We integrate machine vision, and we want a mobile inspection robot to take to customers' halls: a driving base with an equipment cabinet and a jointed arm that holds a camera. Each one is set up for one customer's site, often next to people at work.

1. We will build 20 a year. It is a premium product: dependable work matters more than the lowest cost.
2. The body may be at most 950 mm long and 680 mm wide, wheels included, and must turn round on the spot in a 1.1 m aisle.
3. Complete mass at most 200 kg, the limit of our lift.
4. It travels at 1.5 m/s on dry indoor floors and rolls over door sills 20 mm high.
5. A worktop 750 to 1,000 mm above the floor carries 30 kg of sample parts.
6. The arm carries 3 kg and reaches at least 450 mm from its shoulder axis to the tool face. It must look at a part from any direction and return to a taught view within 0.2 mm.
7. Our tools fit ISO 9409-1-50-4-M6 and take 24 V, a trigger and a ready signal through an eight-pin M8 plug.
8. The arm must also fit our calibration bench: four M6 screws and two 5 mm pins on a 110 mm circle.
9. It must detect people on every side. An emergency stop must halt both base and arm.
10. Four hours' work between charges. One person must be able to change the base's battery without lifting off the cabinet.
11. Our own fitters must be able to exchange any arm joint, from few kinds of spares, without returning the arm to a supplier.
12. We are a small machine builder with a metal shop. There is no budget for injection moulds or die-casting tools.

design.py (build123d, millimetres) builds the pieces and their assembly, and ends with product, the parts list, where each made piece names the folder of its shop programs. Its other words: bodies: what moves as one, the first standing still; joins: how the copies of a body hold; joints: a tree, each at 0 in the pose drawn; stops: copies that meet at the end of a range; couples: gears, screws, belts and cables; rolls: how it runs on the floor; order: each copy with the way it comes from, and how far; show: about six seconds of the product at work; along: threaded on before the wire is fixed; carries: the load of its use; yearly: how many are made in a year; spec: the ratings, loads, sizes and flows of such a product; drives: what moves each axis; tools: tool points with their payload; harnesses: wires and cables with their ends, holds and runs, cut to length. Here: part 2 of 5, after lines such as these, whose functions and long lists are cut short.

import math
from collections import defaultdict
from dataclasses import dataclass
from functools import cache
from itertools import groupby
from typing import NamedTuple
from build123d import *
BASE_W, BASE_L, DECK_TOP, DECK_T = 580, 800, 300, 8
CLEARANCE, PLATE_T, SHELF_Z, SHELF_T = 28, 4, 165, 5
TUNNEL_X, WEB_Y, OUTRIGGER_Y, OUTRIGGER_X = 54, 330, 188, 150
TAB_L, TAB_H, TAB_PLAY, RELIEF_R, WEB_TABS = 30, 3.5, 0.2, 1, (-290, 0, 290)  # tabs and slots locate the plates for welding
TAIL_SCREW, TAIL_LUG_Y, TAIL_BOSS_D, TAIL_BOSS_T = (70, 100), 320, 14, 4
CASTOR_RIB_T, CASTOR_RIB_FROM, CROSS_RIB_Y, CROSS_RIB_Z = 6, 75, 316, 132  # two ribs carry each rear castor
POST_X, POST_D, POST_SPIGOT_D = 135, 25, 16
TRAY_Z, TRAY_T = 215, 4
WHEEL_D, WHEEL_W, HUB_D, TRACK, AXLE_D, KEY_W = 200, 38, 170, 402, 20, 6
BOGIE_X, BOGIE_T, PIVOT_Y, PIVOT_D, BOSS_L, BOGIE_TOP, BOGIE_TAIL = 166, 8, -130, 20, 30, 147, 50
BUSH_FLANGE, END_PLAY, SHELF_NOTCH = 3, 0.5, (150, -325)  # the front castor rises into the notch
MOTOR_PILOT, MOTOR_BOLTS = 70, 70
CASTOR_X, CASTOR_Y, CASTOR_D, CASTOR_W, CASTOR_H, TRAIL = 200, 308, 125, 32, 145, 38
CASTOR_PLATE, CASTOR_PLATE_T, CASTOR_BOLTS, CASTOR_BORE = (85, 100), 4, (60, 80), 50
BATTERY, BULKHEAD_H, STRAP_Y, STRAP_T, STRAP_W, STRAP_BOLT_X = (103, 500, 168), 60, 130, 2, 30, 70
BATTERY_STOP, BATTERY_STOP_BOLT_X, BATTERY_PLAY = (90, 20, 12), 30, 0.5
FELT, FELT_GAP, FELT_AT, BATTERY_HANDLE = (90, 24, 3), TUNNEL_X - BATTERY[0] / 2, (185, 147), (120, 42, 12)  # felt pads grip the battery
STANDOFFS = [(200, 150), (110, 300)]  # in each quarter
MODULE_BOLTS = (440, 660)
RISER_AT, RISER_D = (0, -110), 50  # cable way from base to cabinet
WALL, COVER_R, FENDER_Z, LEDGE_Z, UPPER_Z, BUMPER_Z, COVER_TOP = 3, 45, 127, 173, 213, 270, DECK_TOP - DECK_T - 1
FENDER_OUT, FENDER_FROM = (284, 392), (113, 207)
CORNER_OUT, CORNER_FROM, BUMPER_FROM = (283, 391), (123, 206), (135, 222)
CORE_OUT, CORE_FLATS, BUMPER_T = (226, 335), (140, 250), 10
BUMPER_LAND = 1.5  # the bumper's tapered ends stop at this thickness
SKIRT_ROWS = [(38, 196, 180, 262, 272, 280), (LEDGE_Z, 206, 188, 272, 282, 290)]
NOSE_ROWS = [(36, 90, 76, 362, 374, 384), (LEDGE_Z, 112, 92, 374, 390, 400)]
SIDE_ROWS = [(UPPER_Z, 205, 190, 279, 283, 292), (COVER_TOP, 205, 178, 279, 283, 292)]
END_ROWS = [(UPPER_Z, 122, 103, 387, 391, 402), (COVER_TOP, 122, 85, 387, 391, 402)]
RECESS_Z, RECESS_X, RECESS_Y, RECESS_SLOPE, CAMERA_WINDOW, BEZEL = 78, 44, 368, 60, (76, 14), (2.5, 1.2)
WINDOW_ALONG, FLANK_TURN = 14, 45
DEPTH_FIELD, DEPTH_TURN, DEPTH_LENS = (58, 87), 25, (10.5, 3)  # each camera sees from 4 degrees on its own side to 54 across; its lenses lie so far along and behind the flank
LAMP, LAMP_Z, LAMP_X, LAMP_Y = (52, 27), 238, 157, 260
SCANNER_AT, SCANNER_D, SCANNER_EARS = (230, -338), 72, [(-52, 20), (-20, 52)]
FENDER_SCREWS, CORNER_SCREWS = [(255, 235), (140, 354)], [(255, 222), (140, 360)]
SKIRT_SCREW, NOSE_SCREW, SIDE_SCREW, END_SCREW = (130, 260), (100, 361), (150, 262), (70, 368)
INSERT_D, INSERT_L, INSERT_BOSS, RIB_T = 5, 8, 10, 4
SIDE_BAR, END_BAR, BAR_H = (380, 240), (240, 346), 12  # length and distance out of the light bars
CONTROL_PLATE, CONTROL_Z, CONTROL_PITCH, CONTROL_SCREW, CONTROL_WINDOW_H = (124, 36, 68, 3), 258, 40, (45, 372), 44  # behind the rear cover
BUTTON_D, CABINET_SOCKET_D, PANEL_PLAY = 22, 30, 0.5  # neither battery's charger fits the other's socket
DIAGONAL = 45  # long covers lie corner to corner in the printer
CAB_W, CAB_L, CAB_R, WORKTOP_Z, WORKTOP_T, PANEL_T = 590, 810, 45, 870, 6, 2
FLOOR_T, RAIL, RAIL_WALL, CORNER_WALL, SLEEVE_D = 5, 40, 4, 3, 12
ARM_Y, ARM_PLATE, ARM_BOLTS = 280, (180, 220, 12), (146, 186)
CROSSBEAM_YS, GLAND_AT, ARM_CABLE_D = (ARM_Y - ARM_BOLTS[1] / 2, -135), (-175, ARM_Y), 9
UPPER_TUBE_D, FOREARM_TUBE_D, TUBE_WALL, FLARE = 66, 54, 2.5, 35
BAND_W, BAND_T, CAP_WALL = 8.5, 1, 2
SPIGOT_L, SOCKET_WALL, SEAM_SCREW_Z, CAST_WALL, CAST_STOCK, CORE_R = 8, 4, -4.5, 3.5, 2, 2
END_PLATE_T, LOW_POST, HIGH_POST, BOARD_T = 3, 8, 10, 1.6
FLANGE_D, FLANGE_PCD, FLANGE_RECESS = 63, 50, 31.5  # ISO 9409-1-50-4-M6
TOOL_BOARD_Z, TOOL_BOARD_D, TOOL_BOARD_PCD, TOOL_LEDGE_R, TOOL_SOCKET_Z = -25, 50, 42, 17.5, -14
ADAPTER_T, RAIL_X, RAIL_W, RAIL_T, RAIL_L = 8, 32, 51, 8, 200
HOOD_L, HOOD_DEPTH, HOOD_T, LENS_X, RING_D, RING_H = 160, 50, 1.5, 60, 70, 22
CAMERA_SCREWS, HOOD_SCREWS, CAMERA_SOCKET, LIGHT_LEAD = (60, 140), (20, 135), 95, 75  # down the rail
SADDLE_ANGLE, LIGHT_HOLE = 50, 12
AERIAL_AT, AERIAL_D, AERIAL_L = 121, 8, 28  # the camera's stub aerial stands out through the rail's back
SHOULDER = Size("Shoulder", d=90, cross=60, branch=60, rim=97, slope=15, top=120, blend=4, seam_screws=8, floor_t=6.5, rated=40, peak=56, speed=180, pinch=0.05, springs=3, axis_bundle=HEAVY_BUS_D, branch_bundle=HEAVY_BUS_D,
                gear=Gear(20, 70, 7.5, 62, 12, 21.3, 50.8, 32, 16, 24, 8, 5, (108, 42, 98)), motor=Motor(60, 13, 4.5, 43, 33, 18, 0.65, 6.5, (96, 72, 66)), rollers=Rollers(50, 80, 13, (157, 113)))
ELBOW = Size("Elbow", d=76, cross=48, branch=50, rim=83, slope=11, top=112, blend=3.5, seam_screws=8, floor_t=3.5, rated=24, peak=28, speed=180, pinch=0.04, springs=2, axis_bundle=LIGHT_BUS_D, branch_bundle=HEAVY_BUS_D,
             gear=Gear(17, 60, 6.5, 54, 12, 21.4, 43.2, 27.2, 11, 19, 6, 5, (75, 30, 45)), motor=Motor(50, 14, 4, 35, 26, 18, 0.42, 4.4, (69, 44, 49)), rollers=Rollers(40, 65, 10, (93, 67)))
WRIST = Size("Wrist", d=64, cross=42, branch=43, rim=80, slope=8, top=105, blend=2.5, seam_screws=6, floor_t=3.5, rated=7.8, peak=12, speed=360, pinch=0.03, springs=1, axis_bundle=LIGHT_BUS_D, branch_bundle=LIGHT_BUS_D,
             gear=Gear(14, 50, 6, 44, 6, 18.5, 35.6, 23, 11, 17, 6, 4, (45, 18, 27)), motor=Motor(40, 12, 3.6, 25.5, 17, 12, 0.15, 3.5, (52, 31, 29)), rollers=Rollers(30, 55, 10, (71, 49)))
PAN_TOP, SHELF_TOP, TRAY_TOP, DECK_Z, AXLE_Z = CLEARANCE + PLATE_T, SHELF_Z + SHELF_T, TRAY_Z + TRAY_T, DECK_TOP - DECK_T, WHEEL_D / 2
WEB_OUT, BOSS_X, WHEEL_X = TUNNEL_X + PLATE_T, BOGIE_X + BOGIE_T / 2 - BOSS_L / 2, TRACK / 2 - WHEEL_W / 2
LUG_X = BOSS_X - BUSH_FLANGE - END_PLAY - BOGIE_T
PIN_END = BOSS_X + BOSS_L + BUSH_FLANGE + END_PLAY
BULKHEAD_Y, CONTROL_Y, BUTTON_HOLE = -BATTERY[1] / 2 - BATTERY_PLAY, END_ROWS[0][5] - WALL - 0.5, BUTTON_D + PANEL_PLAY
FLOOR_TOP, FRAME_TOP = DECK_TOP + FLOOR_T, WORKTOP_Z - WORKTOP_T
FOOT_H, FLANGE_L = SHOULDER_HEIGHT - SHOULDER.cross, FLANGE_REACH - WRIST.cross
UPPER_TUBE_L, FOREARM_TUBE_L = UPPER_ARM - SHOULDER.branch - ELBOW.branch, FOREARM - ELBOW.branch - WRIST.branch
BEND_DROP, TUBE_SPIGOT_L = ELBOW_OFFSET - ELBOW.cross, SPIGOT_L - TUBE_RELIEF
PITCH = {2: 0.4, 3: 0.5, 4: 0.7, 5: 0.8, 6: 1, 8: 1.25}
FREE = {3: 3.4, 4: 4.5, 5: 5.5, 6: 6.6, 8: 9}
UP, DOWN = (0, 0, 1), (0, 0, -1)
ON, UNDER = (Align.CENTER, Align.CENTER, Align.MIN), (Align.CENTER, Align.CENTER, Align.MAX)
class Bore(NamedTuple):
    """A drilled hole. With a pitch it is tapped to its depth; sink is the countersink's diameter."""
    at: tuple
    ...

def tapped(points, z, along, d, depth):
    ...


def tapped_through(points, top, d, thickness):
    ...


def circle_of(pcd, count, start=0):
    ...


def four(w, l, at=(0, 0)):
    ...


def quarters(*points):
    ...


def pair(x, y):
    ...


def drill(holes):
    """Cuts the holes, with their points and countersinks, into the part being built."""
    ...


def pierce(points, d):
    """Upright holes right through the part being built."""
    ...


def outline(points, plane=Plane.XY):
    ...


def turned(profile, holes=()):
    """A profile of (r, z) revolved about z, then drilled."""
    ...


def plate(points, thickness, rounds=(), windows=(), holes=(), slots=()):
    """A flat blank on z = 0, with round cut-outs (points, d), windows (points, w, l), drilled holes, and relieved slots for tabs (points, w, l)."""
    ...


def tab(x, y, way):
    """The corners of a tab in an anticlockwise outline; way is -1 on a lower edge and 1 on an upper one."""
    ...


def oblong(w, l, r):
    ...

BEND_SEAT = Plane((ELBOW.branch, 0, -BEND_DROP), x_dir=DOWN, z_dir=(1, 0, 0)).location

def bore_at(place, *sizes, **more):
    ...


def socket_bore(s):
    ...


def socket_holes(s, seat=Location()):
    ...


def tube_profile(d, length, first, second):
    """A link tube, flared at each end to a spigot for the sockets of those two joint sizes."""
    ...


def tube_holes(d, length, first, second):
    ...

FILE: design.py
UPPER_TUBE, FOREARM_TUBE = (UPPER_TUBE_D, UPPER_TUBE_L, SHOULDER, ELBOW), (FOREARM_TUBE_D, FOREARM_TUBE_L, WRIST, WRIST)


@cache
def make_upper_tube():
    return turned(tube_profile(*UPPER_TUBE), tube_holes(*UPPER_TUBE))


@cache
def make_forearm_tube():
    return turned(tube_profile(*FOREARM_TUBE), tube_holes(*FOREARM_TUBE))


def bend_section(angle):
    """Plane and radius of the elbow bend, which fans round its inner corner."""
    t, a = angle / 90, math.radians(angle)
    ease = t * t * (3 - 2 * t)
    corner = Vector(ELBOW.branch - BAND_W, 0, -BAND_W)
    reach = corner.X + (BEND_DROP - BAND_W - corner.X) * ease
    return Plane(corner - Vector(math.cos(a), 0, math.sin(a)) * reach, x_dir=(math.cos(a), 0, math.sin(a)), z_dir=(-math.sin(a), 0, math.cos(a))), ELBOW.band_r + (WRIST.band_r - ELBOW.band_r) * ease


@cache
def bend_body(inside=False):
    """The bend's skin, or its cored room: the wall is thickest at the sockets."""
    thick = SOCKET_WALL - BAND_T + CAST_STOCK
    with BuildPart() as body:
        for angle in range(0, 91, 10):
            plane, r = bend_section(angle)
            with BuildSketch(plane):
                Circle(r - inside * (thick - (thick - CAST_WALL) * math.sin(math.radians(2 * angle))))
        loft()
        Cylinder(ELBOW.band_r - inside * thick, BAND_W, align=UNDER)
        with Locations(BEND_SEAT * Rot(0, 0, 180)):
            Cylinder(WRIST.band_r - inside * thick, BAND_W, align=UNDER)
    return body.part


SADDLE_SEAT = Pos(bend_section(SADDLE_ANGLE)[0].origin) * Pos(0, -bend_section(SADDLE_ANGLE)[1] - 3, 0) * Rot(90, 0, 0)


def saddle_pad():
    return SADDLE_SEAT * turned([(0, -6), (9, -6), (7, 0), (0, 0)])


def bend_holes():
    return socket_holes(ELBOW) + socket_holes(WRIST, BEND_SEAT) + [bore_at(SADDLE_SEAT, 3, 8, PITCH[3])]


@cache
def make_elbow_bend():
    with BuildPart() as bend:
        add(bend_body())
        add(saddle_pad())
        add(bend_body(True), mode=Mode.SUBTRACT)
        for s, seat in ((ELBOW, Location()), (WRIST, BEND_SEAT)):
            with Locations(seat):
                add(socket_bore(s), mode=Mode.SUBTRACT)
        drill(bend_holes())
    return bend.part


@cache
def make_cable_saddle():
    with BuildPart() as saddle:
        Box(16, 24, 16, align=ON)
        fillet(saddle.edges().filter_by(Axis.X).group_by(Axis.Z)[-1], 6)
        with Locations((0, 0, 2)):
            Box(16, 12, 10, align=ON, mode=Mode.SUBTRACT)
            Cylinder(3.2, 14, align=ON, mode=Mode.SUBTRACT)
        pierce([(0, 0)], FREE[3])
    return saddle.part


def tool_flange_profile():
    s, r = WRIST, FLANGE_D / 2
    return [(0, 6 - FLANGE_L), (FLANGE_RECESS / 2, 6 - FLANGE_L), (FLANGE_RECESS / 2, -FLANGE_L, 0.5), (r, -FLANGE_L, 1), (r, -BAND_W), (s.band_r, -BAND_W), (s.band_r, 0), (s.socket_r, 0, 0.4),
            (s.socket_r, -SPIGOT_L), (s.socket_r - 2, -SPIGOT_L), (s.socket_r - 2, TOOL_BOARD_Z), (TOOL_LEDGE_R, TOOL_BOARD_Z), (TOOL_LEDGE_R, TOOL_BOARD_Z - 4), (0, TOOL_BOARD_Z - 4)]


FLANGE_BOLTS, FLANGE_PIN, TOOL_BOARD_SCREWS = circle_of(FLANGE_PCD, 4, 45), (-FLANGE_PCD / 2, 0), circle_of(TOOL_BOARD_PCD, 3)
TOOL_SOCKET = Pos(-FLANGE_D / 2, 0, TOOL_SOCKET_Z) * Rot(0, -90, 0)


def tool_face_holes():
    return tapped(FLANGE_BOLTS, -FLANGE_L, UP, 6, 10) + [Bore((*FLANGE_PIN, -FLANGE_L), UP, 6, 7, reamed=True)]


def tool_side_holes():
    return socket_holes(WRIST) + [bore_at(TOOL_SOCKET, 8, 8, 1)] + tapped(TOOL_BOARD_SCREWS, TOOL_BOARD_Z, DOWN, 3, 5.5)


@cache
def make_tool_flange():
    return turned(tool_flange_profile(), tool_face_holes() + tool_side_holes())


@cache
def make_tool_board():
    with BuildPart() as board:
        Cylinder(TOOL_BOARD_D / 2, BOARD_T, align=ON)
        pierce(TOOL_BOARD_SCREWS, 3.2)
    return board.part


# ==== Camera set. Rail, hood and camera lie along x from the adapter, with the rail's back on z = 0.

RAIL_BOLTS = [(RAIL_X + RAIL_T / 2, y) for y in (-15, 15)]
LENS_UP, RING_SCREWS = LENS_X - RAIL_X, [(LENS_X - x, y) for x, y in RAIL_BOLTS]


def adapter_holes():
    return [Bore((*FLANGE_PIN, ADAPTER_T), DOWN, 5.98, ADAPTER_T + 1, reamed=True)] + [Bore((x, y, ADAPTER_T), DOWN, FREE[d], ADAPTER_T) for points, d in ((FLANGE_BOLTS, 6), (RAIL_BOLTS, 4)) for x, y in points]


@cache
def make_camera_adapter():
    with BuildPart() as adapter:
        with BuildSketch() as blank:
            Circle(FLANGE_D / 2)
            Rectangle(RAIL_X + HOOD_DEPTH - HOOD_T - 0.5, RAIL_W - 1, align=(Align.MIN, Align.CENTER))
            fillet([v for v in blank.vertices() if v.X > 0], 4)
        extrude(amount=ADAPTER_T)
        drill(adapter_holes())
    return adapter.part


def camera_rail_holes():
    ends = [Bore((x, y, RAIL_T / 2), (way, 0, 0), 4, 10, PITCH[4]) for x, way in ((0, 1), (RAIL_L, -1)) for _, y in RAIL_BOLTS]
    sides = [Bore((x, side * RAIL_W / 2, RAIL_T / 2), (0, -side, 0), 3, 6, PITCH[3]) for x in HOOD_SCREWS for side in (1, -1)]
    return ends + sides + [Bore((x, 0, RAIL_T), DOWN, FREE[4], RAIL_T) for x in CAMERA_SCREWS]


@cache
def make_camera_rail():
    return plate([(0, -RAIL_W / 2), (RAIL_L, -RAIL_W / 2), (RAIL_L, RAIL_W / 2), (0, RAIL_W / 2)], RAIL_T, rounds=[([(CAMERA_SOCKET, 0)], 18), ([(AERIAL_AT, 0)], AERIAL_D + 6)], holes=camera_rail_holes())


@cache
def make_camera_hood():
    half, t = RAIL_W / 2, HOOD_T
    section = [(half, 0), (half + t, 0), (half + t, HOOD_DEPTH, -2 * t), (-half - t, HOOD_DEPTH, -2 * t), (-half - t, 0), (-half, 0), (-half, HOOD_DEPTH - t, -t), (half, HOOD_DEPTH - t, -t)]
    with BuildPart() as hood:
        extrude(outline(section, Plane.YZ.offset(-ADAPTER_T)), HOOD_L, dir=(1, 0, 0))
        with Locations(*[Pos(x, 0, RAIL_T / 2) * Rot(90, 0, 0) for x in HOOD_SCREWS]):
            Cylinder(FREE[3] / 2, 2 * RAIL_W, mode=Mode.SUBTRACT)
        with Locations(Pos(LIGHT_LEAD, half, LENS_UP) * Rot(90, 0, 0)):
            Cylinder(LIGHT_HOLE / 2, 4 * t, mode=Mode.SUBTRACT)
    return hood.part


@cache
def make_camera():
    start, end = CAMERA_SCREWS[0] - 15, HOOD_L - ADAPTER_T
    with BuildPart() as camera:
        with Locations(((start + end) / 2, 0, RAIL_T)):
            Box(end - start, 44, 38, align=ON)
        chamfer(camera.edges().filter_by(Axis.X), 2)
        with Locations((CAMERA_SOCKET, 0, RAIL_T)):
            Cylinder(4, RAIL_T, align=UNDER)
        with Locations((AERIAL_AT, 0, RAIL_T)):
            add(turned([(0, -AERIAL_L), (AERIAL_D / 2, -AERIAL_L, -2), (AERIAL_D / 2, 0), (0, 0)]))
        with Locations(Pos(end, 0, LENS_UP) * Rot(0, 90, 0)):
            Cylinder(12.7, 5, align=UNDER, mode=Mode.SUBTRACT)  # C mount
        drill(camera_holes())
    return camera.part


def camera_holes():
    return tapped([(x, 0) for x in CAMERA_SCREWS], RAIL_T, UP, 4, 10)


@cache
def make_lens():
    return turned([(0, -4), (12.7, -4), (12.7, 0), (15, 0), (15, 8), (16.5, 8), (16.5, 18), (15, 18), (15, 24), (16.5, 24), (16.5, 46, 1), (13, 46), (12, 43), (0, 43)])


@cache
def make_ring_light():
    """Its back is on z = 0; the two screws pass right through it."""
    with BuildPart() as light:
        revolve(outline([(18, 0), (RING_D / 2, 0, 1.5), (RING_D / 2, RING_H - 3), (18, RING_H - 3)], Plane.XZ), Axis.Z)
        with Locations(*[(x, y, RING_H - 3) for x, y in RING_SCREWS]):
            CounterBoreHole(FREE[4] / 2, 4, RING_H - 3 - 8)
    return light.part


@cache
def make_ring_light_diffuser():
    return turned([(18, RING_H - 3), (RING_D / 2 - 1, RING_H - 3), (RING_D / 2 - 1, RING_H, 1), (18, RING_H)], [Bore((x, y, RING_H), DOWN, 8, 3) for x, y in RING_SCREWS])


# ==== Bought electrical units

class Unit(NamedTuple):
    """A case with an ear at each end. Sockets: name -> (face, place on that face, plug); twin: where a second one stands."""
    bought: str
    size: tuple
    at: tuple
    grams: float
    finish: str
    sockets: dict
    twin: tuple = ()

    @property
    def places(self):
        return [self.at, self.twin] if self.twin else [self.at]


UNITS = {
    "Navigation computer": Unit("fanless industrial computer with inertial sensor, 24 V 35 W", (150, 100, 50), (0, -280, TRAY_TOP), 1100, "black anodised aluminium",
                                {"left camera": ("+y", (-62, 14), "USB-A"), "right camera": ("+y", (62, 14), "USB-A"), "lan": ("+y", (38, 14), "RJ45"), "can": ("+y", (-38, 14), "Micro-Fit 2x2"),
                                 "power": ("+y", (50, 38), "Micro-Fit 2x3")}),
    "Motor controller": Unit("two-channel servo drive 48 V, 2 x 15 A, 30 A peak, with safe torque off, precharge, Hall and encoder inputs, encoder outputs, and separate inlets for logic and brakes", (130, 90, 32), (0, 10, TRAY_TOP), 700, "aluminium",
                             {"can": ("-y", (-38, 14), "Micro-Fit 2x2"), "plus": ("+y", (14, 14), "ferrule"), "minus": ("+y", (-8, 14), "ferrule"), "battery bus": ("+z", (48, 28), "Micro-Fit 2x2"),
                              "logic": ("+y", (-30, 14), "Micro-Fit 2"), "release": ("+y", (-52, 14), "Micro-Fit 2x2"), "safety": ("-x", (-4, 20), "Micro-Fit 2x5"),
                              "right motor": ("+x", (22, 20), "Mega-Fit 2x3"), "right encoder": ("+x", (-26, 20), "Micro-Fit 2x4"),
                              "left motor": ("-x", (22, 20), "Mega-Fit 2x3"), "left encoder": ("-x", (-26, 20), "Micro-Fit 2x4")}),
    "Safety controller": Unit("safety controller for two scanners, two safety encoders, two monitored contactors, a stop circuit and a reduced-speed input, with a two-pole safe brake output and a 24 V outlet, each fused 1 A, 24 V 5 W", (70, 70, 55), (-186, 10, TRAY_TOP), 400, "yellow plastic",
                              {"front scanner": ("-y", (-20, 14), "Micro-Fit 2x4"), "stop": ("-y", (20, 36), "Micro-Fit 2x7"), "lan": ("-y", (10, 14), "RJ45"), "drive": ("+x", (-4, 20), "Micro-Fit 2x5"),
                               "right encoder": ("+x", (-12, 42), "Micro-Fit 2x3"), "left encoder": ("+x", (9, 42), "Micro-Fit 2x3"),
                               "rear scanner": ("+y", (-20, 14), "Micro-Fit 2x4"), "power": ("+y", (0, 38), "Micro-Fit 2x2"), "contactors": ("+y", (20, 38), "Micro-Fit 2x4")}),
    "Router": Unit("wireless router with five ports, 24 V 5 W", (70, 90, 46), (186, 10, TRAY_TOP), 320, "light grey plastic",
                   {"computer": ("-y", (22, 14), "RJ45"), "safety": ("-y", (0, 14), "RJ45"), "cabinet": ("-y", (-22, 14), "RJ45"), "front scanner": ("-y", (0, 34), "RJ45"),
                    "rear scanner": ("+y", (-20, 34), "RJ45"), "power": ("+y", (0, 14), "Micro-Fit 2")}),
    "Contactor": Unit("DC safety contactor 48 V 80 A with mirror contact, coil 24 V 2 W", (44, 40, 52), (90, 235, TRAY_TOP), 300, "black plastic",
                      {"in": ("+y", (0, 24), "ferrule"), "out": ("-y", (-10, 14), "ferrule"), "coil": ("-x", (0, 38), "Micro-Fit 2x2")}, twin=(40, 130, TRAY_TOP)),
    "Arm controller": Unit("six-axis arm controller with stop and guard inputs, two safe contacts for the stowed pose and a brake chopper at 51 V, 230 V 650 W, 48 V out through a 12 A electronic fuse", (475, 268, 423), (0, 170, FLOOR_TOP), 15000, "light grey paint",
                           {"arm": ("+z", (GLAND_AT[0], ARM_Y - 170), "M17 4"), "mains": ("-y", (170, 240), "C13"), "lan": ("-y", (-20, 240), "RJ45"), "stop": ("-y", (65, 240), "Micro-Fit 2x6")}),
    "Cabinet battery": Unit("lithium iron phosphate battery 24 V 50 Ah with management on CAN, thermistor, remote switch, 40 A breaker, charge port fused 15 A with pilot interlock, and outlets fused 2.5 A", (230, 140, 210), (-100, -245, FLOOR_TOP), 11500, "black plastic",
                            {"inverter": ("+z", (85, 0), "SB50"), "computer": ("+z", (-80, 45), "Micro-Fit 2"), "switch": ("+z", (20, 45), "Micro-Fit 2"), "can": ("+z", (-55, 45), "Micro-Fit 2x2"),
                             "front fan": ("+z", (20, -45), "Micro-Fit 2"), "rear fan": ("+z", (-30, 45), "Micro-Fit 2"), "charge": ("+z", (0, 0), "MR60 3"),
                             "on": ("+z", (-95, -10), "Micro-Fit 2")}),
    "Inverter": Unit("sine inverter 24 V to 230 V, 800 W, with fuse and residual current breaker", (120, 220, 80), (165, -200, FLOOR_TOP), 2600, "blue anodised aluminium",
                     {"battery": ("+z", (0, -45), "SB50"), "mains": ("+z", (5, 70), "C13"), "earth": ("+y", (35, 22), "ferrule")}),  # the cord has a C14 plug at this end
    "Vision computer": Unit("fanless vision computer with CAN, 24 V 45 W", (150, 120, 65), (-160, -70, FLOOR_TOP), 1800, "black anodised aluminium",
                            {"power": ("+z", (-25, -30), "Micro-Fit 2"), "lan": ("+z", (0, 30), "RJ45"), "can": ("+z", (5, -30), "Micro-Fit 2x2")}),
    "Network switch": Unit("Ethernet switch, 24 V 3 W", (70, 50, 80), (-20, -35, FLOOR_TOP), 300, "dark grey paint",
                           {"computer": ("+z", (-22, 10), "RJ45"), "controller": ("+z", (0, 10), "RJ45"), "base": ("+z", (22, 10), "RJ45"), "power": ("+z", (-22, -14), "Micro-Fit 2")}),
    "Safety relay": Unit("two-channel safety relay with a stop circuit, monitored reset, a guard circuit and a travel interlock, 24 V 2 W", (36, 90, 100), (65, -50, FLOOR_TOP), 250, "yellow plastic",
                         {"front button": ("+z", (9, 32), "Micro-Fit 2x2"), "rear button": ("+z", (-9, 32), "Micro-Fit 2x2"), "controller": ("+z", (0, 8), "Micro-Fit 2x6"),
                          "base": ("+z", (0, -12), "Micro-Fit 2x7"), "charger": ("+z", (8, -34), "Micro-Fit 2x2"), "reset": ("+y", (-8, 80), "Micro-Fit 2")}),
}
EAR, EAR_T, SOCKET_H = 13, 2, 2
SOCKET_SIZES = {"SB50": (38, 18), "C13": (28, 22), "RJ45": (16, 15), "USB-A": (16, 9), "M17 4": (25, 25), "Mega-Fit 2x3": (21, 15), "Micro-Fit 2x3": (12, 10), "Micro-Fit 2x4": (15, 10), "Micro-Fit 2x5": (18, 10),
                "Micro-Fit 2x6": (21, 10), "Micro-Fit 2x7": (24, 10), "MR60 3": (21, 10)}


def unit_ears(unit):
    w, l, _ = unit.size
    return four(w + EAR, l - 20) if unit.grams > 2000 else pair((w + EAR) / 2, 0)


def unit_screws(z):
    return [(at[0] + x, at[1] + y) for u in UNITS.values() for at in u.places if at[2] == z for x, y in unit_ears(u)]


def socket_plane(unit, name):
    (w, l, h), (face, (a, b), _) = unit.size, unit.sockets[name]
    sign = 1 if face[0] == "+" else -1
    return {"x": Plane((sign * w / 2, a, b), (0, 1, 0), (sign, 0, 0)), "y": Plane((a, sign * l / 2, b), (1, 0, 0), (0, sign, 0)), "z": Plane((a, b, h), (1, 0, 0), UP)}[face[1]]


@cache
def make_unit(name):
    unit = UNITS[name]
    w, l, h = unit.size
    with BuildPart() as case:
        Box(w, l, h, align=ON)
        chamfer(case.edges().group_by(Axis.Z)[-1], 2)
        if "aluminium" in unit.finish:  # cooling grooves
            with Locations((0, 0, h)):
                with GridLocations(12, 1, int(w / 12) - 1, 1):
                    Box(3, l, 8, mode=Mode.SUBTRACT)
        Box(w + 2 * EAR, l - 6, EAR_T, align=ON)
        pierce(unit_ears(unit), FREE[4])
        for socket, (_, _, plug) in unit.sockets.items():
            with Locations(socket_plane(unit, socket).offset(SOCKET_H)):
                Box(*SOCKET_SIZES.get(plug, (10, 10)), SOCKET_H + 5, align=UNDER)
    return case.part


# ==== Base: chassis. Upright plates are drawn flat, their height along y.

BATTERY_STOP_Y = (BATTERY[1] + BATTERY_STOP[1]) / 2 + BATTERY_PLAY
OUTRIGGER_TAB, LUG_TAB = ((WEB_OUT + OUTRIGGER_X) / 2, OUTRIGGER_Y), (LUG_X + BOGIE_T / 2, PIVOT_Y)
RIB_TAB, CROSS_RIB_TAB = (OUTRIGGER_X + CASTOR_RIB_T / 2, (CASTOR_RIB_FROM + OUTRIGGER_Y) / 2), (OUTRIGGER_TAB[0], CROSS_RIB_Y)
CASTOR_BLOCK = (2 * (CASTOR_X - OUTRIGGER_X - CASTOR_RIB_T), CASTOR_PLATE[1])


def pan_holes():
    return tapped_through(pair(BATTERY_STOP_BOLT_X, BATTERY_STOP_Y), PLATE_T, 4, PLATE_T)


@cache
def make_pan():
    x, y, tunnel = OUTRIGGER_X + 22, OUTRIGGER_Y + 10, WEB_OUT + 8
    half = [(tunnel, -WEB_Y, -3), (tunnel, -y, -10), (x, -y, -10), (x, y, -10), (tunnel, y, -10), (tunnel, WEB_Y, -3)]
    slots = [([p for y in WEB_TABS for p in pair(TUNNEL_X + PLATE_T / 2, y)], PLATE_T, TAB_L), (pair(*LUG_TAB), BOGIE_T, TAB_L), (pair(*RIB_TAB), CASTOR_RIB_T, TAB_L),
             (quarters(OUTRIGGER_TAB) + [(0, BULKHEAD_Y - PLATE_T / 2)], TAB_L, PLATE_T)]
    return plate(half + [(-a, -b, r) for a, b, r in half], PLATE_T, holes=pan_holes(), slots=slots)


@cache
def make_web():
    points = [(-WEB_Y, PAN_TOP), *[p for y in WEB_TABS for p in tab(y, PAN_TOP, -1)], (WEB_Y, PAN_TOP), (WEB_Y, SHELF_Z), (-WEB_Y, SHELF_Z)]
    return plate(points, PLATE_T, rounds=[([(PIVOT_Y, AXLE_Z)], PIVOT_D + 0.2)], windows=[([(y, AXLE_Z) for y in (-260, 0, 110, 260)], 80, 60)],
                 slots=[([(TAIL_LUG_Y - PLATE_T / 2, TAIL_SCREW[1])], PLATE_T, TAB_L)])


@cache
def make_outrigger():
    x = OUTRIGGER_TAB[0]
    return plate([(WEB_OUT, PAN_TOP, 6), *tab(x, PAN_TOP, -1), (OUTRIGGER_X, PAN_TOP), (OUTRIGGER_X, SHELF_Z), *tab(x, SHELF_Z, 1), (WEB_OUT, SHELF_Z, 6)], PLATE_T, rounds=[([(x, AXLE_Z)], 50)])


@cache
def make_castor_rib():
    """It stands between pan and shelf on the rear outrigger's tip, and reaches out over the castor's wheel along the block."""
    y, heel, end = RIB_TAB[1], OUTRIGGER_Y + 8, CASTOR_Y + CASTOR_BLOCK[1] / 2 - 8
    points = [(CASTOR_RIB_FROM, PAN_TOP), *tab(y, PAN_TOP, -1), (heel, PAN_TOP), (heel, AXLE_Z - 10, -20), (CASTOR_Y - 60, CROSS_RIB_Z, -30), (CROSS_RIB_Y + 10, CROSS_RIB_Z, -10),
              (end, CASTOR_H), (end, SHELF_Z), *tab(y, SHELF_Z, 1), (CASTOR_RIB_FROM, SHELF_Z)]
    return plate(points, CASTOR_RIB_T, rounds=[([(y, AXLE_Z)], 60)])


@cache
def make_cross_rib():
    """From the web to the castor rib, over the castor's wheel."""
    return plate([(WEB_OUT, CROSS_RIB_Z), (OUTRIGGER_X, CROSS_RIB_Z), (OUTRIGGER_X, SHELF_Z, 6), *tab(CROSS_RIB_TAB[0], SHELF_Z, 1), (WEB_OUT, SHELF_Z, 6)], CASTOR_RIB_T)


@cache
def make_bulkhead():
    return plate([(-TUNNEL_X, PAN_TOP, 6), *tab(0, PAN_TOP, -1), (TUNNEL_X, PAN_TOP, 6), (TUNNEL_X, PAN_TOP + BULKHEAD_H), (-TUNNEL_X, PAN_TOP + BULKHEAD_H)], PLATE_T)


@cache
def make_pivot_lug():
    return plate([(-30, PAN_TOP), *tab(0, PAN_TOP, -1), (30, PAN_TOP), (30, SHELF_Z), *tab(0, SHELF_Z, 1), (-30, SHELF_Z)], BOGIE_T, rounds=[([(0, AXLE_Z)], PIVOT_D + 0.2)])


def tail_lug_holes():
    return tapped_through([(0, TAIL_SCREW[0])], PLATE_T, 4, PLATE_T)


@cache
def make_tail_lug():
    """It stands out from a web along its y, and takes a screw of the tail."""
    half, tip = TAB_L / 2 + 5, TAIL_SCREW[0] + 10
    return plate([(-half, WEB_OUT), *tab(0, WEB_OUT, -1), (half, WEB_OUT), (half, tip, -8), (-half, tip, -8)], PLATE_T, holes=tail_lug_holes())


def fore_and_aft(*points):
    return [(x, sign * y) for x, y in points for sign in (1, -1)]


MOTOR_WINDOW, SHELF_WINDOW = ((112, 10), 45, 96), (50, 190)
LEDGE_SCREWS = fore_and_aft(*FENDER_SCREWS, SKIRT_SCREW[::-1]) + [(NOSE_SCREW[0], -NOSE_SCREW[1])]


def shelf_holes():
    return (tapped_through(LEDGE_SCREWS, SHELF_T, 4, SHELF_T)
            + tapped_through(fore_and_aft(*STANDOFFS, (STRAP_BOLT_X, STRAP_Y)), SHELF_T, 5, SHELF_T))


@cache
def make_shelf():
    side, end, arch = FENDER_OUT[0] - 15, FENDER_OUT[1] - 22, WHEEL_X - 6
    rear = [(arch, 92, -8), (side, 92, -5), (side, end, -40), (90, end, -5), (90, WEB_Y, -5), (TUNNEL_X + 2, WEB_Y, -3)]
    front = [(x, -y, r) for x, y, r in rear[::-1]]
    front[3:4] = [(SHELF_NOTCH[0], -end, -5), (*SHELF_NOTCH, -5), (side, SHELF_NOTCH[1], -5)]
    rounds = [(fore_and_aft((POST_X, OUTRIGGER_Y)), POST_SPIGOT_D + TAB_PLAY), ([(CASTOR_X, CASTOR_Y)], CASTOR_BORE)]  # a mandrel centres the castor block for welding
    slots = [(fore_and_aft(OUTRIGGER_TAB), TAB_L, PLATE_T), ([LUG_TAB], BOGIE_T, TAB_L), ([RIB_TAB], CASTOR_RIB_T, TAB_L), ([CROSS_RIB_TAB], TAB_L, CASTOR_RIB_T)]
    return plate(rear + front, SHELF_T, rounds, [([MOTOR_WINDOW[0]], *SHELF_WINDOW)], shelf_holes(), slots)


def castor_holes(thickness):
    return tapped_through(four(*CASTOR_BOLTS), thickness, 8, thickness)


@cache
def make_castor_block():
    return plate(oblong(*CASTOR_BLOCK, 8), SHELF_Z - CASTOR_H, rounds=[([(0, 0)], CASTOR_BORE)], holes=castor_holes(SHELF_Z - CASTOR_H))


def post_profile():
    return [(0, -TAB_H), (POST_SPIGOT_D / 2, -TAB_H, 0.8), (POST_SPIGOT_D / 2, 0), (POST_D / 2, 0, 1), (POST_D / 2, DECK_Z - SHELF_TOP, 1), (0, DECK_Z - SHELF_TOP)]


def post_holes():
    return tapped([(0, 0)], DECK_Z - SHELF_TOP, DOWN, 8, 16)


@cache
def make_deck_post():
    return turned(post_profile(), post_holes())


PIN_L = PIN_END - TUNNEL_X


def pivot_profile():
    return [(0, 0), (PIVOT_D / 2 - 0.02, 0, 0.5), (PIVOT_D / 2 - 0.02, PIN_L, 1), (0, PIN_L)]


def pivot_holes():
    return tapped([(0, 0)], PIN_L, DOWN, 8, 19)


@cache
def make_pivot_pin():
    return turned(pivot_profile(), pivot_holes())


BOSS_D, BUSH_D, PAD_TAIL = 38, 26, 150


@cache
def make_bogie_plate():
    low = 2 * AXLE_Z - BOGIE_TOP
    points = [(BOGIE_TAIL, low, -12), (BOGIE_TAIL, BOGIE_TOP), (-50, BOGIE_TOP, -10), (-65, CASTOR_H, -10), (-235, CASTOR_H), (-235, CASTOR_H - 12), (PIVOT_Y - 20, AXLE_Z - 32, -25), (-50, low, -25)]
    return plate(points, BOGIE_T, rounds=[([(0, AXLE_Z)], MOTOR_PILOT + 0.3), ([(PIVOT_Y, AXLE_Z)], BOSS_D + 0.2)], holes=bogie_holes())


def bogie_holes():
    return [Bore((x, y, BOGIE_T), DOWN, FREE[6], BOGIE_T) for x, y in four(MOTOR_BOLTS, MOTOR_BOLTS, (0, AXLE_Z))]


@cache
def make_bogie_pad():
    """About the front castor's axis; its tail lies on the bogie plate."""
    w, l, inner = CASTOR_PLATE[0] / 2, CASTOR_PLATE[1] / 2, BOGIE_X - 10 - CASTOR_X
    return plate([(-w, -l, -8), (w, -l, -8), (w, l, -15), (inner + 28, PAD_TAIL, -5), (inner, PAD_TAIL, -5), (inner, l + 10), (-w, l)], BOGIE_T, holes=castor_holes(BOGIE_T))


def boss_profile(stock=0):
    """stock: left in the bore until the bogie is welded."""
    return [(BUSH_D / 2 - stock, 0, 0.5 + stock), (BOSS_D / 2, 0, 0.5), (BOSS_D / 2, BOSS_L, 0.5), (BUSH_D / 2 - stock, BOSS_L, 0.5 + stock)]


@cache
def make_bogie_boss():
    return turned(boss_profile())


@cache
def make_bush():
    return turned([(PIVOT_D / 2, -12), (BUSH_D / 2 + 0.023, -12, 0.5), (BUSH_D / 2 + 0.023, 0), (16, 0), (16, BUSH_FLANGE), (PIVOT_D / 2, BUSH_FLANGE)])  # s7


STRAP_FOOT, STRAP_LEG, STRAP_RISE = STRAP_BOLT_X + 12, TUNNEL_X + 0.5, PAN_TOP + BATTERY[2] + FELT_GAP - SHELF_TOP


@cache
def make_battery_strap():
    t = STRAP_T
    half = [(STRAP_LEG, STRAP_RISE, -t), (STRAP_LEG, 0, -2 * t), (STRAP_FOOT, 0), (STRAP_FOOT, t), (STRAP_LEG + t, t, -t), (STRAP_LEG + t, STRAP_RISE + t, -2 * t)]
    with BuildPart() as strap:
        extrude(outline(half + [(-x, *rest) for x, *rest in half[::-1]], Plane.XZ), STRAP_W / 2, both=True)
        pierce(pair(STRAP_BOLT_X, 0), FREE[5])
    return strap.part

def battery_stop_holes():
    return [Bore((x, y, BATTERY_STOP[2]), DOWN, FREE[4], BATTERY_STOP[2]) for x, y in pair(BATTERY_STOP_BOLT_X, 0)]


@cache
def make_battery_stop():
    """With the tail off, the plugs pulled and this bar unscrewed, the battery is drawn out at the rear by its handle."""
    return plate(oblong(*BATTERY_STOP[:2], 4), BATTERY_STOP[2], holes=battery_stop_holes())


@cache
def make_base_battery():
    with BuildPart() as battery:
        Box(*BATTERY, align=ON)
        chamfer(battery.edges().filter_by(Axis.Y), 4)
        high, out, bar = BATTERY_HANDLE
        with BuildSketch(Plane.YZ):
            with Locations((BATTERY[1] / 2, BATTERY[2] / 2)):
                RectangleRounded(2 * out, high, 1.5 * bar)
                RectangleRounded(2 * (out - bar), high - 2 * bar, 0.5 * bar, mode=Mode.SUBTRACT)
        extrude(amount=bar / 2, both=True)
    return battery.part


@cache
def make_felt_pad():
    return plate(oblong(*FELT[:2], 3), FELT[2])


# Wheel drive: z is the axle, outward from the gearmotor's flange.

HUB_SEAT, HUB_WEB = WHEEL_X - BOGIE_X, 26


def gearmotor_holes():
    return tapped(four(MOTOR_BOLTS, MOTOR_BOLTS), 0, DOWN, 6, 14)


@cache
def make_gearmotor():
    with BuildPart() as motor:
        with BuildSketch():
            RectangleRounded(90, 90, 8)
        extrude(amount=-40)
        Cylinder(40, 86, align=UNDER)
        Cylinder(34, 104, align=UNDER)  # brake and encoder
        Cylinder(MOTOR_PILOT / 2, BOGIE_T, align=ON)
        with Locations((0, 0, BOGIE_T)):
            Cylinder(15.05, 20, align=UNDER, mode=Mode.SUBTRACT)
        with Locations((0, 0, BOGIE_T - 20)):
            Cylinder(20.05, 10, align=UNDER, mode=Mode.SUBTRACT)
        drill(gearmotor_holes())
    return motor.part


@cache
def make_gearmotor_shaft():
    end, inside = HUB_SEAT + HUB_WEB - 1, BOGIE_T - 20.05
    with BuildPart() as shaft:
        revolve(outline([(0, inside - 9.9), (20, inside - 9.9), (20, inside), (15, inside), (15, HUB_SEAT), (AXLE_D / 2 - 0.01, HUB_SEAT), (AXLE_D / 2 - 0.01, end, 0.5), (0, end)], Plane.XZ), Axis.Z)
        with Locations((AXLE_D / 2 - 0.5, 0, HUB_SEAT + 2)):
            Box(6, KEY_W, 20, align=ON)  # key to DIN 6885, supplied fitted
        drill(axle_holes())
    return shaft.part


def axle_holes():
    return tapped([(0, 0)], HUB_SEAT + HUB_WEB - 1, DOWN, 8, 19)


def wheel_profile():
    return [(AXLE_D / 2, 0, 0.5), (HUB_D / 2, 0, 1), (HUB_D / 2, WHEEL_W, 1), (HUB_D / 2 - 7, WHEEL_W), (HUB_D / 2 - 7, HUB_WEB, -3), (AXLE_D / 2, HUB_WEB)]


def wheel_holes():
    return [Bore((x, y, 0), UP, 25, HUB_WEB) for x, y in circle_of(105, 8)]


KEY_TOP = AXLE_D / 2 + 2.8


@cache
def make_wheel_hub():
    with BuildPart() as hub:
        revolve(outline(wheel_profile(), Plane.XZ), Axis.Z)
        Box(KEY_TOP, KEY_W, HUB_WEB, align=(Align.MIN, Align.CENTER, Align.MIN), mode=Mode.SUBTRACT)
        drill(wheel_holes())
    return hub.part


@cache
def make_tyre(bore, od, z0, z1):
    return turned([(bore / 2, z0), (od / 2, z0, -5), (od / 2, z1, -5), (bore / 2, z1)])


# Castors: about the swivel's axis, from the floor; the wheel trails toward +x.

@cache
def make_castor_plate():
    with BuildPart() as top:
        extrude(outline(oblong(*CASTOR_PLATE, 8), Plane.XY.offset(CASTOR_H)), CASTOR_PLATE_T, dir=DOWN)
        revolve(outline([(0, CASTOR_H - 18), (14, CASTOR_H - 18), (14, CASTOR_H - 16), (8, CASTOR_H - 16), (8, CASTOR_H - 7), (34, CASTOR_H - 7), (34, CASTOR_H), (0, CASTOR_H)], Plane.XZ), Axis.Z)
        pierce(four(*CASTOR_BOLTS), FREE[8])
    return top.part


CASTOR_AXLE = Pos(TRAIL, 0, CASTOR_D / 2) * Rot(90, 0, 0)


@cache
def make_castor_fork():
    crown, axle, gap = CASTOR_H - 15.95, CASTOR_D / 2, CASTOR_W + 6
    with BuildPart() as fork:
        extrude(outline([(-26, crown + 3), (TRAIL - 10, axle - 12, -8), (TRAIL + 15, axle - 12, -8), (26, crown + 3)], Plane.XZ), gap / 2 + 3, both=True)
        Box(200, gap, crown, align=ON, mode=Mode.SUBTRACT)
        with Locations((0, 0, crown)):
            Cylinder(36, 8.9, align=ON)
            Cylinder(8.05, 8.9, align=ON, mode=Mode.SUBTRACT)
        with Locations(CASTOR_AXLE):
            Cylinder(6, gap + 14)
    return fork.part


@cache
def make_castor_wheel():
    rim, half = CASTOR_D / 2 - 9, CASTOR_W / 2
    side = [(6.05, half + 2.9), (16, half + 2.9), (18, half - 4), (rim - 6, half - 4), (rim - 4, half), (rim, half), (rim, 4), (rim + 3, 4)]
    return turned([(r, -z) for r, z in side] + side[::-1])


@cache
def make_castor_tyre():
    with BuildPart() as tyre:
        add(make_tyre(CASTOR_D - 18, CASTOR_D, -CASTOR_W / 2, CASTOR_W / 2))
        add(make_castor_wheel(), mode=Mode.SUBTRACT)
    return tyre.part


# Tray and deck

def turned_about(points, angles):
    return [tuple(Vector(p).rotate(Axis.Z, angle))[:2] for angle in angles for p in points]


def bar_screws(bar):
    return pair(bar[0] / 2 - 20, bar[1])


SIDES, ENDS = (-90, 90), (0, 180)
DECK_POSTS = four(2 * POST_X, 2 * OUTRIGGER_Y)
SCANNER_SCREWS = turned_about([(SCANNER_AT[0] + x, SCANNER_AT[1] + y) for x, y in SCANNER_EARS], ENDS)
UPPER_SCREWS = quarters(*CORNER_SCREWS, SIDE_SCREW[::-1], END_SCREW)
POWER_BOARD, POWER_BOARD_AT, POWER_BOARD_HOLES = (120, 80), (-55, 245), (110, 70)
POWER_PLUGS = {"J1": ("Battery", "VH", "BAT GND", (50, 8)), "J2": ("Computer", "XH", "+24V GND LEFT_ON RIGHT_ON BARS_ON", (0, -33)),
               "J3": ("Safety and brakes", "XH", "+24V GND +48V GND", (-50, -10)), "J4": ("Router", "XH", "+24V GND", (52, -14)), "J9": ("Drive logic", "VH", "+48V GND", (26, -12)),
               **{f"J{5 + k}": ("Lamps", "XH", "LAMPS {0} LAMPS {0} LAMPS BARS".format("RIGHT" if at[0] > 0 else "LEFT"), at) for k, at in enumerate(four(72, 66))}}
BAR_LEAD = 45  # from the bar's end
TRAY_WINDOWS = [(pair(*MOTOR_WINDOW[0]), *MOTOR_WINDOW[1:]), ([(45, 295)], 50, 60), (pair(108, -255) + [(-28, 310)], 24, 40)]
TIE_SLOT, TIE_BRIDGE, TIE_MOUNT = (7, 3), 5, (20, 20, 5)


def tray_holes():
    return tapped_through(SCANNER_SCREWS + unit_screws(TRAY_TOP) + pair(*CONTROL_SCREW), TRAY_T, 4, TRAY_T) + tapped_through(four(*POWER_BOARD_HOLES, POWER_BOARD_AT), TRAY_T, 3, TRAY_T)


def tray_outline():
    """Two corners are open, so that a scanner slides out under the deck."""
    (w, l), (x, y), r = inward(CORNER_OUT, 5), SCANNER_AT, SCANNER_D / 2
    reach = (r + 1) * math.sqrt(2)
    half = [(x - reach + l + y, -l, -3), (x - reach, y, -r), (x, y + reach, -r), (w, y + reach - w + x, -3), (w, l, 5 - COVER_R)]
    return half + [(-a, -b, radius) for a, b, radius in half]


@cache
def make_edge_grommet(w, l, panel_t):
    """Rubber edging round a window."""
    r = min(w, l, 40) / 4
    with BuildPart() as grommet:
        for z, height, grow in ((-1.5, 1.5, 1.5), (0, panel_t, 0), (panel_t, 1.5, 3)):
            extrude(outline(oblong(w + 2 * grow, l + 2 * grow, r + grow), Plane.XY.offset(z)), height, dir=UP)
        extrude(outline(oblong(w - 3, l - 3, r - 1.5)), panel_t + 2, both=True, mode=Mode.SUBTRACT)
    return grommet.part


@cache
def make_tray():
    bars = ((SIDE_BAR, SIDES), (END_BAR, ENDS))
    rounds = [(DECK_POSTS, POST_D + 3), (quarters(*STANDOFFS), FREE[5]), (UPPER_SCREWS, FREE[4]),
              *[(turned_about(bar_screws(bar), angles), FREE[4]) for bar, angles in bars], *[(turned_about([(bar[0] / 2 - BAR_LEAD, bar[1])], angles), 12) for bar, angles in bars]]
    with BuildPart() as tray:
        add(plate(tray_outline(), TRAY_T, rounds, TRAY_WINDOWS, tray_holes()))
        with BuildSketch():
            with Locations(*[Pos(0, 0, -TRAY_TOP) * seat for seat in TRAY_TIES]):
                with GridLocations(0, TIE_BRIDGE + TIE_SLOT[1], 1, 2):
                    SlotOverall(*TIE_SLOT)
        extrude(amount=TRAY_T, mode=Mode.SUBTRACT)
    return tray.part


@cache
def make_control_plate():
    """An angle on the tray for isolator, charge socket and brake release; its outer face is y = 0."""
    w, foot, high, t = CONTROL_PLATE
    with BuildPart() as angle:
        extrude(outline([(-foot, 0), (0, 0, -2 * t), (0, high), (-t, high), (-t, t, -t), (-foot, t)], Plane.YZ), w / 2, both=True)
        with Locations(Pos(0, 0, CONTROL_Z - TRAY_TOP) * Rot(90, 0, 0)):
            with GridLocations(CONTROL_PITCH, 0, 3, 1):
                Cylinder(BUTTON_HOLE / 2, 2 * t, mode=Mode.SUBTRACT)
        pierce(pair(CONTROL_SCREW[0], CONTROL_SCREW[1] - CONTROL_Y), FREE[4])
    return angle.part


@cache
def make_tie_mount():
    w, l, h = TIE_MOUNT
    with BuildPart() as mount:
        Box(w, l, 1.5, align=ON)
        Box(w / 2, TIE_BRIDGE, h, align=ON)
        with Locations((0, 0, 1.5)):
            Box(6, l, 2, align=ON, mode=Mode.SUBTRACT)
    return mount.part


@cache
def make_power_board():
    return plate(oblong(*POWER_BOARD, 3), BOARD_T, rounds=[(four(*POWER_BOARD_HOLES), 3.2)])


def deck_holes():
    return [Bore((x, y, DECK_T), DOWN, FREE[8], DECK_T, sink=18.3) for x, y in DECK_POSTS] + tapped_through(four(*MODULE_BOLTS), DECK_T, 8, DECK_T)


@cache
def make_deck():
    return plate(oblong(BASE_W - 6, BASE_L - 6, COVER_R + 5), DECK_T, rounds=[([RISER_AT], RISER_D + 12)], holes=deck_holes())


# ==== Base: covers. Each is drawn for the +y side, or for the corner at +x +y.

def row_at(rows, z):
    low, high = rows
    return [a + (b - a) * (z - low[0]) / (high[0] - low[0]) for a, b in zip(low, high)]


def apron(rows, inset=0):
    """The body of a middle cover, with bevelled ends; with an inset, the room behind it."""
    sections = []
    for z, span, face, back, shoulder, front in rows:
        half = [(span - inset, back - inset), (span - inset, shoulder - 0.7 * inset), (face - 0.4 * inset, front - inset)]
        sections.append(outline(half + [(-x, y) for x, y in half[::-1]], Plane.XY.offset(z)))
    return sections


def lower_cover(rows, core):
    """Apron, ledge and the wall of the scanner gap, which draws out under the light bar, added to the part being built."""
    (_, span, _, back, _, _), top = rows[1], TRAY_Z - BAR_H - 1
    loft(apron(rows))
    loft(apron([rows[0], row_at(rows, SHELF_TOP)], WALL), mode=Mode.SUBTRACT)
    section = [(core - WALL, SHELF_TOP), (back + 1, SHELF_TOP), (back + 1, LEDGE_Z), (core, LEDGE_Z), (core, top), (core - WALL, top)]
    extrude(outline(section, Plane.YZ), span - 0.6, both=True)


def upper_cover(rows, screw):
    """Apron, the flange that lies on the tray, and two bosses for inserts, added to the part being built."""
    _, _, face, _, _, front = rows[0]
    loft(apron(rows))
    loft(apron(rows, WALL), mode=Mode.SUBTRACT)
    with Locations((0, front - 1, TRAY_TOP)):
        Box(2 * face - 10, front - screw[1] + 7, WALL, align=(Align.CENTER, Align.MAX, Align.MIN))
        with Locations(*pair(screw[0], 0)):
            Box(12, front - screw[1] + 7, INSERT_BOSS, align=(Align.CENTER, Align.MAX, Align.MIN))
    pierce(pair(*screw), INSERT_D)


def ribs(rows, x, foot, head, top):
    """Two upright ribs behind an apron, added to the part being built; foot and head are how far in they reach."""
    low = rows[0][0]
    for side in (1, -1):
        extrude(outline([(rows[0][5] - 2, low), (row_at(rows, top)[5] - 2, top), (head, top), (foot, low)], Plane.YZ.offset(side * x)), RIB_T / 2, both=True)


def cornerwise(cover):
    with BuildPart() as laid:
        add(cover, rotation=(0, 0, DIAGONAL))
    return laid.part


@cache
def make_side_skirt():
    with BuildPart() as skirt:
        lower_cover(SKIRT_ROWS, CORE_OUT[0])
        pierce(pair(*SKIRT_SCREW), FREE[4])
        low, _, face, _, _, front = SKIRT_ROWS[0]
        ribs(SKIRT_ROWS, SKIRT_SCREW[0], front - 25, SKIRT_SCREW[1] - 20, SHELF_Z - 0.5)  # a kick presses them up against the shelf
        with Locations((0, front - 1, low)):
            Box(2 * face - 10, 24, WALL, align=(Align.CENTER, Align.MAX, Align.MIN))
    return cornerwise(skirt.part)


@cache
def make_side_cover():
    with BuildPart() as cover:
        upper_cover(SIDE_ROWS, SIDE_SCREW)
    return cornerwise(cover.part)


@cache
def make_end_cover():
    with BuildPart() as cover:
        upper_cover(END_ROWS, END_SCREW)
    return cover.part


@cache
def make_rear_cover():
    with BuildPart() as cover:
        upper_cover(END_ROWS, END_SCREW)
        with Locations((0, CONTROL_Y + 0.5, TRAY_TOP)):
            Box(CONTROL_PLATE[0] + 2, 2 * CONTROL_PLATE[1], WALL, align=(Align.CENTER, Align.MAX, Align.MIN), mode=Mode.SUBTRACT)
        with BuildSketch(Plane((0, CONTROL_Y, CONTROL_Z), (1, 0, 0), (0, 1, 0))):
            RectangleRounded(CONTROL_PLATE[0] - 2, CONTROL_WINDOW_H, 8)
        extrude(amount=2 * WALL, mode=Mode.SUBTRACT)
    return cover.part


DEPTH_CAMERA = (22, 22, 88)
END_STRUTS = (TUNNEL_X + PLATE_T / 2, WEB_Y + 1, WEB_Y + 1, 70)  # they lead a kick into the ends of the webs


def flank(side):
    """The inner end of a flank of the nose's recess; it faces along its y."""
    return Pos(side * RECESS_X, RECESS_Y, SHELF_TOP) * Rot(0, 0, side * FLANK_TURN)


def camera_seat(side):
    """The top of a depth camera, which looks along its y, aslant through the flank's window. The two fields overlap from 40 ahead of the lenses."""
    return flank(side) * Pos(side * DEPTH_LENS[0], -WALL - DEPTH_LENS[1], 0) * Rot(0, 0, side * (DEPTH_TURN - FLANK_TURN)) * Pos(0, -DEPTH_CAMERA[1] / 2, 0)


@cache
def make_nose():
    def recess(grow, top):
        x, y = RECESS_X + 0.4 * grow, RECESS_Y - grow
        with BuildPart() as room:
            extrude(outline([(x, y), (x + 50, y + 50), (-x - 50, y + 50), (-x, y)], Plane.XY), top, dir=UP)
            split(bisect_by=Plane(Pos(0, RECESS_Y, RECESS_Z) * Rot(-RECESS_SLOPE, 0, 0)).offset(-grow))  # its floor slopes down to a lip
        return room.part

    hollow, backing = recess(0, LEDGE_Z), recess(WALL, SHELF_TOP + 1)
    with BuildPart() as lining:
        add(backing)
        with BuildSketch(Plane.YZ):
            Polygon((300, NOSE_ROWS[0][0]), *[(row[5] - 1, row[0]) for row in NOSE_ROWS], (300, LEDGE_Z), align=None)
        extrude(amount=100, both=True, mode=Mode.INTERSECT)
    with BuildPart() as nose:
        lower_cover(NOSE_ROWS, CORE_OUT[1])
        pierce(pair(*NOSE_SCREW), FREE[4])
        ribs(NOSE_ROWS, *END_STRUTS)
        add(lining.part)
        add(hollow, mode=Mode.SUBTRACT)
        for side in (1, -1):
            window = Plane(flank(side) * Pos(side * WINDOW_ALONG, -WALL, -42) * Rot(-90, 0, 0))
            with BuildSketch(window.offset(WALL)):
                SlotOverall(*[size + 2 * BEZEL[0] for size in CAMERA_WINDOW], rotation=90)
            extrude(amount=BEZEL[1], both=True)
            with BuildSketch(window):
                SlotOverall(*CAMERA_WINDOW, rotation=90)
            extrude(amount=WALL + BEZEL[1], both=True, mode=Mode.SUBTRACT)
            pierce([camera_seat(side).position], FREE[4])
    return nose.part


TAIL_SEATS = [Plane((x, TAIL_LUG_Y + TAIL_BOSS_T, z), (1, 0, 0), (0, 1, 0)).location for x, z in pair(*TAIL_SCREW)]


@cache
def make_tail():
    """The battery's door: its ledge lies on the shelves, and two screws from behind draw its bosses onto the lugs"""
    with BuildPart() as tail:
        lower_cover(NOSE_ROWS, CORE_OUT[1])
        ribs(NOSE_ROWS, *END_STRUTS)
        with Locations(*TAIL_SEATS):
            with Locations((0, 0, -TAIL_BOSS_T)):
                Cylinder(TAIL_BOSS_D / 2, row_at(NOSE_ROWS, TAIL_SCREW[1])[5] - WALL / 2 - TAIL_LUG_Y, align=ON)
            Cylinder(4.5, BASE_L / 4, align=ON, mode=Mode.SUBTRACT)
            Cylinder(FREE[4] / 2, TAIL_BOSS_T, align=UNDER, mode=Mode.SUBTRACT)
    return tail.part


def corner_plan(out, start, radius, z):
    return outline([start, (out[0], start[1]), (*out, -radius), (start[0], out[1])], Plane.XY.offset(z))


def inward(point, by):
    return point[0] - by, point[1] - by


@cache
def make_fender():
    def core(inset, z):
        (x, y), (flat_x, flat_y), start = inward(CORE_OUT, inset), inward(CORE_FLATS, 0.4 * inset), inward(FENDER_FROM, inset)
        return outline([start, (x, start[1]), (x, flat_y), (flat_x, y), (start[0], y)], Plane.XY.offset(z))

    with BuildPart() as fender:
        extrude(corner_plan(FENDER_OUT, FENDER_FROM, COVER_R, FENDER_Z), LEDGE_Z - FENDER_Z, dir=UP)
        fillet([e for e in fender.edges().group_by(Axis.Z)[-1] if e.center().X > FENDER_FROM[0] + 1 and e.center().Y > FENDER_FROM[1] + 1], 4)
        extrude(corner_plan(inward(FENDER_OUT, WALL), inward(FENDER_FROM, 1), COVER_R - WALL, FENDER_Z), SHELF_TOP - FENDER_Z, dir=UP, mode=Mode.SUBTRACT)
        extrude(core(0, LEDGE_Z), TRAY_Z - 1.5 - LEDGE_Z, dir=UP)
        extrude(core(WALL, SHELF_TOP), TRAY_Z - SHELF_TOP, dir=UP, mode=Mode.SUBTRACT)
        pierce(FENDER_SCREWS, FREE[4])
    return fender.part


def corner_seats(x, y, z, side=1):
    """Places inside the end wall and the side wall of a corner cover, z pointing in."""
    wall_x, wall_y = inward(CORNER_OUT, WALL)
    return [Plane((side * x, wall_y, z), (1, 0, 0), (0, -1, 0)).location, Plane((side * wall_x, y, z), (0, 1, 0), (-side, 0, 0)).location]


def bumper_seats(side=1):
    return corner_seats(LAMP_X + 15, LAMP_Y, (BUMPER_Z + DECK_Z) / 2, side)


@cache
def make_corner_cover():
    with BuildPart() as cover:
        extrude(corner_plan(CORNER_OUT, CORNER_FROM, COVER_R, UPPER_Z), COVER_TOP - UPPER_Z, dir=UP)
        extrude(corner_plan(inward(CORNER_OUT, WALL), inward(CORNER_FROM, 1), COVER_R - WALL, UPPER_Z), COVER_TOP - UPPER_Z, dir=UP, mode=Mode.SUBTRACT)
        (x0, y0), (x1, y1) = CORNER_SCREWS
        with Locations((x0 - 8, y0, TRAY_TOP)):
            Box(CORNER_OUT[0] - x0 + 7, 26, WALL, align=(Align.MIN, Align.CENTER, Align.MIN))
        with Locations((x1, y1 - 8, TRAY_TOP)):
            Box(26, CORNER_OUT[1] - y1 + 7, WALL, align=(Align.CENTER, Align.MIN, Align.MIN))
        with Locations(*[(x, y, TRAY_TOP) for x, y in CORNER_SCREWS]):
            Cylinder(6, INSERT_BOSS, align=ON)
        pierce(CORNER_SCREWS, INSERT_D)
        with BuildSketch(*[Plane(seat) for seat in corner_seats(LAMP_X, LAMP_Y, LAMP_Z)]):
            RectangleRounded(LAMP[0] + 0.6, LAMP[1] + 0.6, 11.3)
        extrude(amount=-WALL, mode=Mode.SUBTRACT)
        drill([bore_at(seat, FREE[3], WALL) for seat in bumper_seats()])
    return cover.part


@cache
def make_bumper():
    (x0, y0), (x1, y1), (x, y) = BUMPER_FROM, inward(CORNER_OUT, -BUMPER_T), CORNER_OUT
    plan = [(x, y0), (x + BUMPER_LAND, y0), (x1, y0 + 16), (x1, y1, -COVER_R - 8), (x0 + 16, y1), (x0, y + BUMPER_LAND), (x0, y), (x, y, -COVER_R)]
    with BuildPart() as bumper:
        extrude(outline(plan, Plane.XY.offset(BUMPER_Z)), COVER_TOP - BUMPER_Z, dir=UP)
        loft([corner_plan(inward((x1, y1), 7), (0, 0), COVER_R + 1, BUMPER_Z), corner_plan(inward((x1, y1), -15), (0, 0), COVER_R + 23, DECK_Z)], mode=Mode.INTERSECT)  # bevel below
        with Locations(*bumper_seats()):
            Cylinder(1.15, WALL + 7.5, align=UNDER, mode=Mode.SUBTRACT)
    return bumper.part


def mirrored(part):
    with BuildPart() as other:
        add(part)
        mirror(about=Plane.YZ, mode=Mode.REPLACE)
    return other.part


@cache
def make_mirrored_fender():
    return mirrored(make_fender())


@cache
def make_mirrored_corner_cover():
    return mirrored(make_corner_cover())


@cache
def make_mirrored_bumper():
    return mirrored(make_bumper())


# Lamps, sensors and controls

@cache
def make_signal_lamp():
    with BuildPart() as lamp:
        extrude(outline(oblong(*LAMP, 11)), WALL + 2, dir=DOWN)
        chamfer(lamp.edges().group_by(Axis.Z)[0], 1.5)
        extrude(outline(oblong(LAMP[0] + 6, LAMP[1] + 3, 6)), 6, dir=UP)
    return lamp.part


def bar_holes(bar):
    return tapped(bar_screws(bar), TRAY_Z, DOWN, 4, 7)


@cache
def make_light_bar(bar):
    with BuildPart() as light:
        with Locations((0, bar[1], TRAY_Z)):
            Box(bar[0], 18, BAR_H, align=UNDER)
        chamfer(light.edges().filter_by(Axis.X).group_by(Axis.Z)[0], 3)
        drill(bar_holes(bar))
    return light.part


@cache
def make_scanner():
    """It hangs head down through the tray, whose top is z = 0."""
    r = SCANNER_D / 2
    with BuildPart() as scanner:
        revolve(outline([(0, -44), (r - 3, -44, 2), (r, -12), (r, 0), (r + 4, 0), (r + 4, 42, 3), (0, 42)], Plane.XZ), Axis.Z)
        with Locations(Rot(0, 0, 135)):
            Box(60, 62, EAR_T, align=(Align.MIN, Align.CENTER, Align.MIN))
            Box(50, 28, 44, align=(Align.MIN, Align.CENTER, Align.MIN))  # system plug, with the Ethernet socket above
        pierce(SCANNER_EARS, FREE[4])
    return scanner.part


def depth_camera_holes():
    return tapped([(0, 0)], 0, DOWN, 4, 7)


@cache
def make_depth_camera():
    with BuildPart() as camera:
        Box(*DEPTH_CAMERA, align=UNDER)
        chamfer(camera.edges().filter_by(Axis.Z), 4)
        with Locations(*[Pos(0, DEPTH_CAMERA[1] / 2, z) * Rot(90, 0, 0) for z in (-18, -42, -66)]):
            Cylinder(4.5, 2, mode=Mode.SUBTRACT)
        drill(depth_camera_holes())
    return camera.part


@cache
def make_isolator_knob():
    with BuildPart() as knob:
        Cylinder(11, 12, align=UNDER)
        Cylinder(19, 2, align=ON)
        Box(34, 7, 5, align=ON)
    return knob.part


@cache
def make_contact_block():
    """The switching part of a 22 mm control, which screws onto its barrel from behind the panel."""
    with BuildPart() as block:
        Box(40, 32, 36, align=UNDER)
        chamfer(block.edges().filter_by(Axis.Z), 3)
        Cylinder(11, 14, align=UNDER, mode=Mode.SUBTRACT)
    return block.part


@cache
def make_stop_button():
    return turned([(0, -12), (11, -12), (11, 0), (15, 0), (15, 12), (11, 12), (11, 18), (20, 18), (20, 30, -6), (0, 31)])


@cache
def make_release_knob():
    with BuildPart() as knob:
        Cylinder(BUTTON_D / 2, 12, align=UNDER)
        Cylinder(15, 2, align=ON)
        Box(26, 6, 8, align=ON)
    return knob.part


@cache
def make_reset_button():
    r = BUTTON_D / 2
    return turned([(0, -12), (r, -12), (r, 0), (r + 4, 0), (r + 4, 10, 1), (r + 1, 10), (r + 1, 8), (0, 8)])


@cache
def make_charge_socket(d):
    r = d / 2
    return turned([(0, -22), (r, -22), (r, 0), (r + 4, 0), (r + 4, 4, 1), (r - 2, 4), (r - 2, -10), (0, -10)])


# ==== Cabinet

def corner_section(inset=0):
    """A quarter round about the origin."""
    with BuildSketch() as section:
        Circle(CAB_R - inset)
        with Locations((inset, inset)):
            Rectangle(CAB_R, CAB_R, align=Align.MIN, mode=Mode.INTERSECT)
        fillet(section.vertices(), 1)
    return section.sketch


@cache
def make_corner_post():
    with BuildPart() as post:
        extrude(corner_section(), FRAME_TOP - FLOOR_TOP)
        extrude(corner_section(CORNER_WALL), FRAME_TOP - FLOOR_TOP, mode=Mode.SUBTRACT)
    return post.part
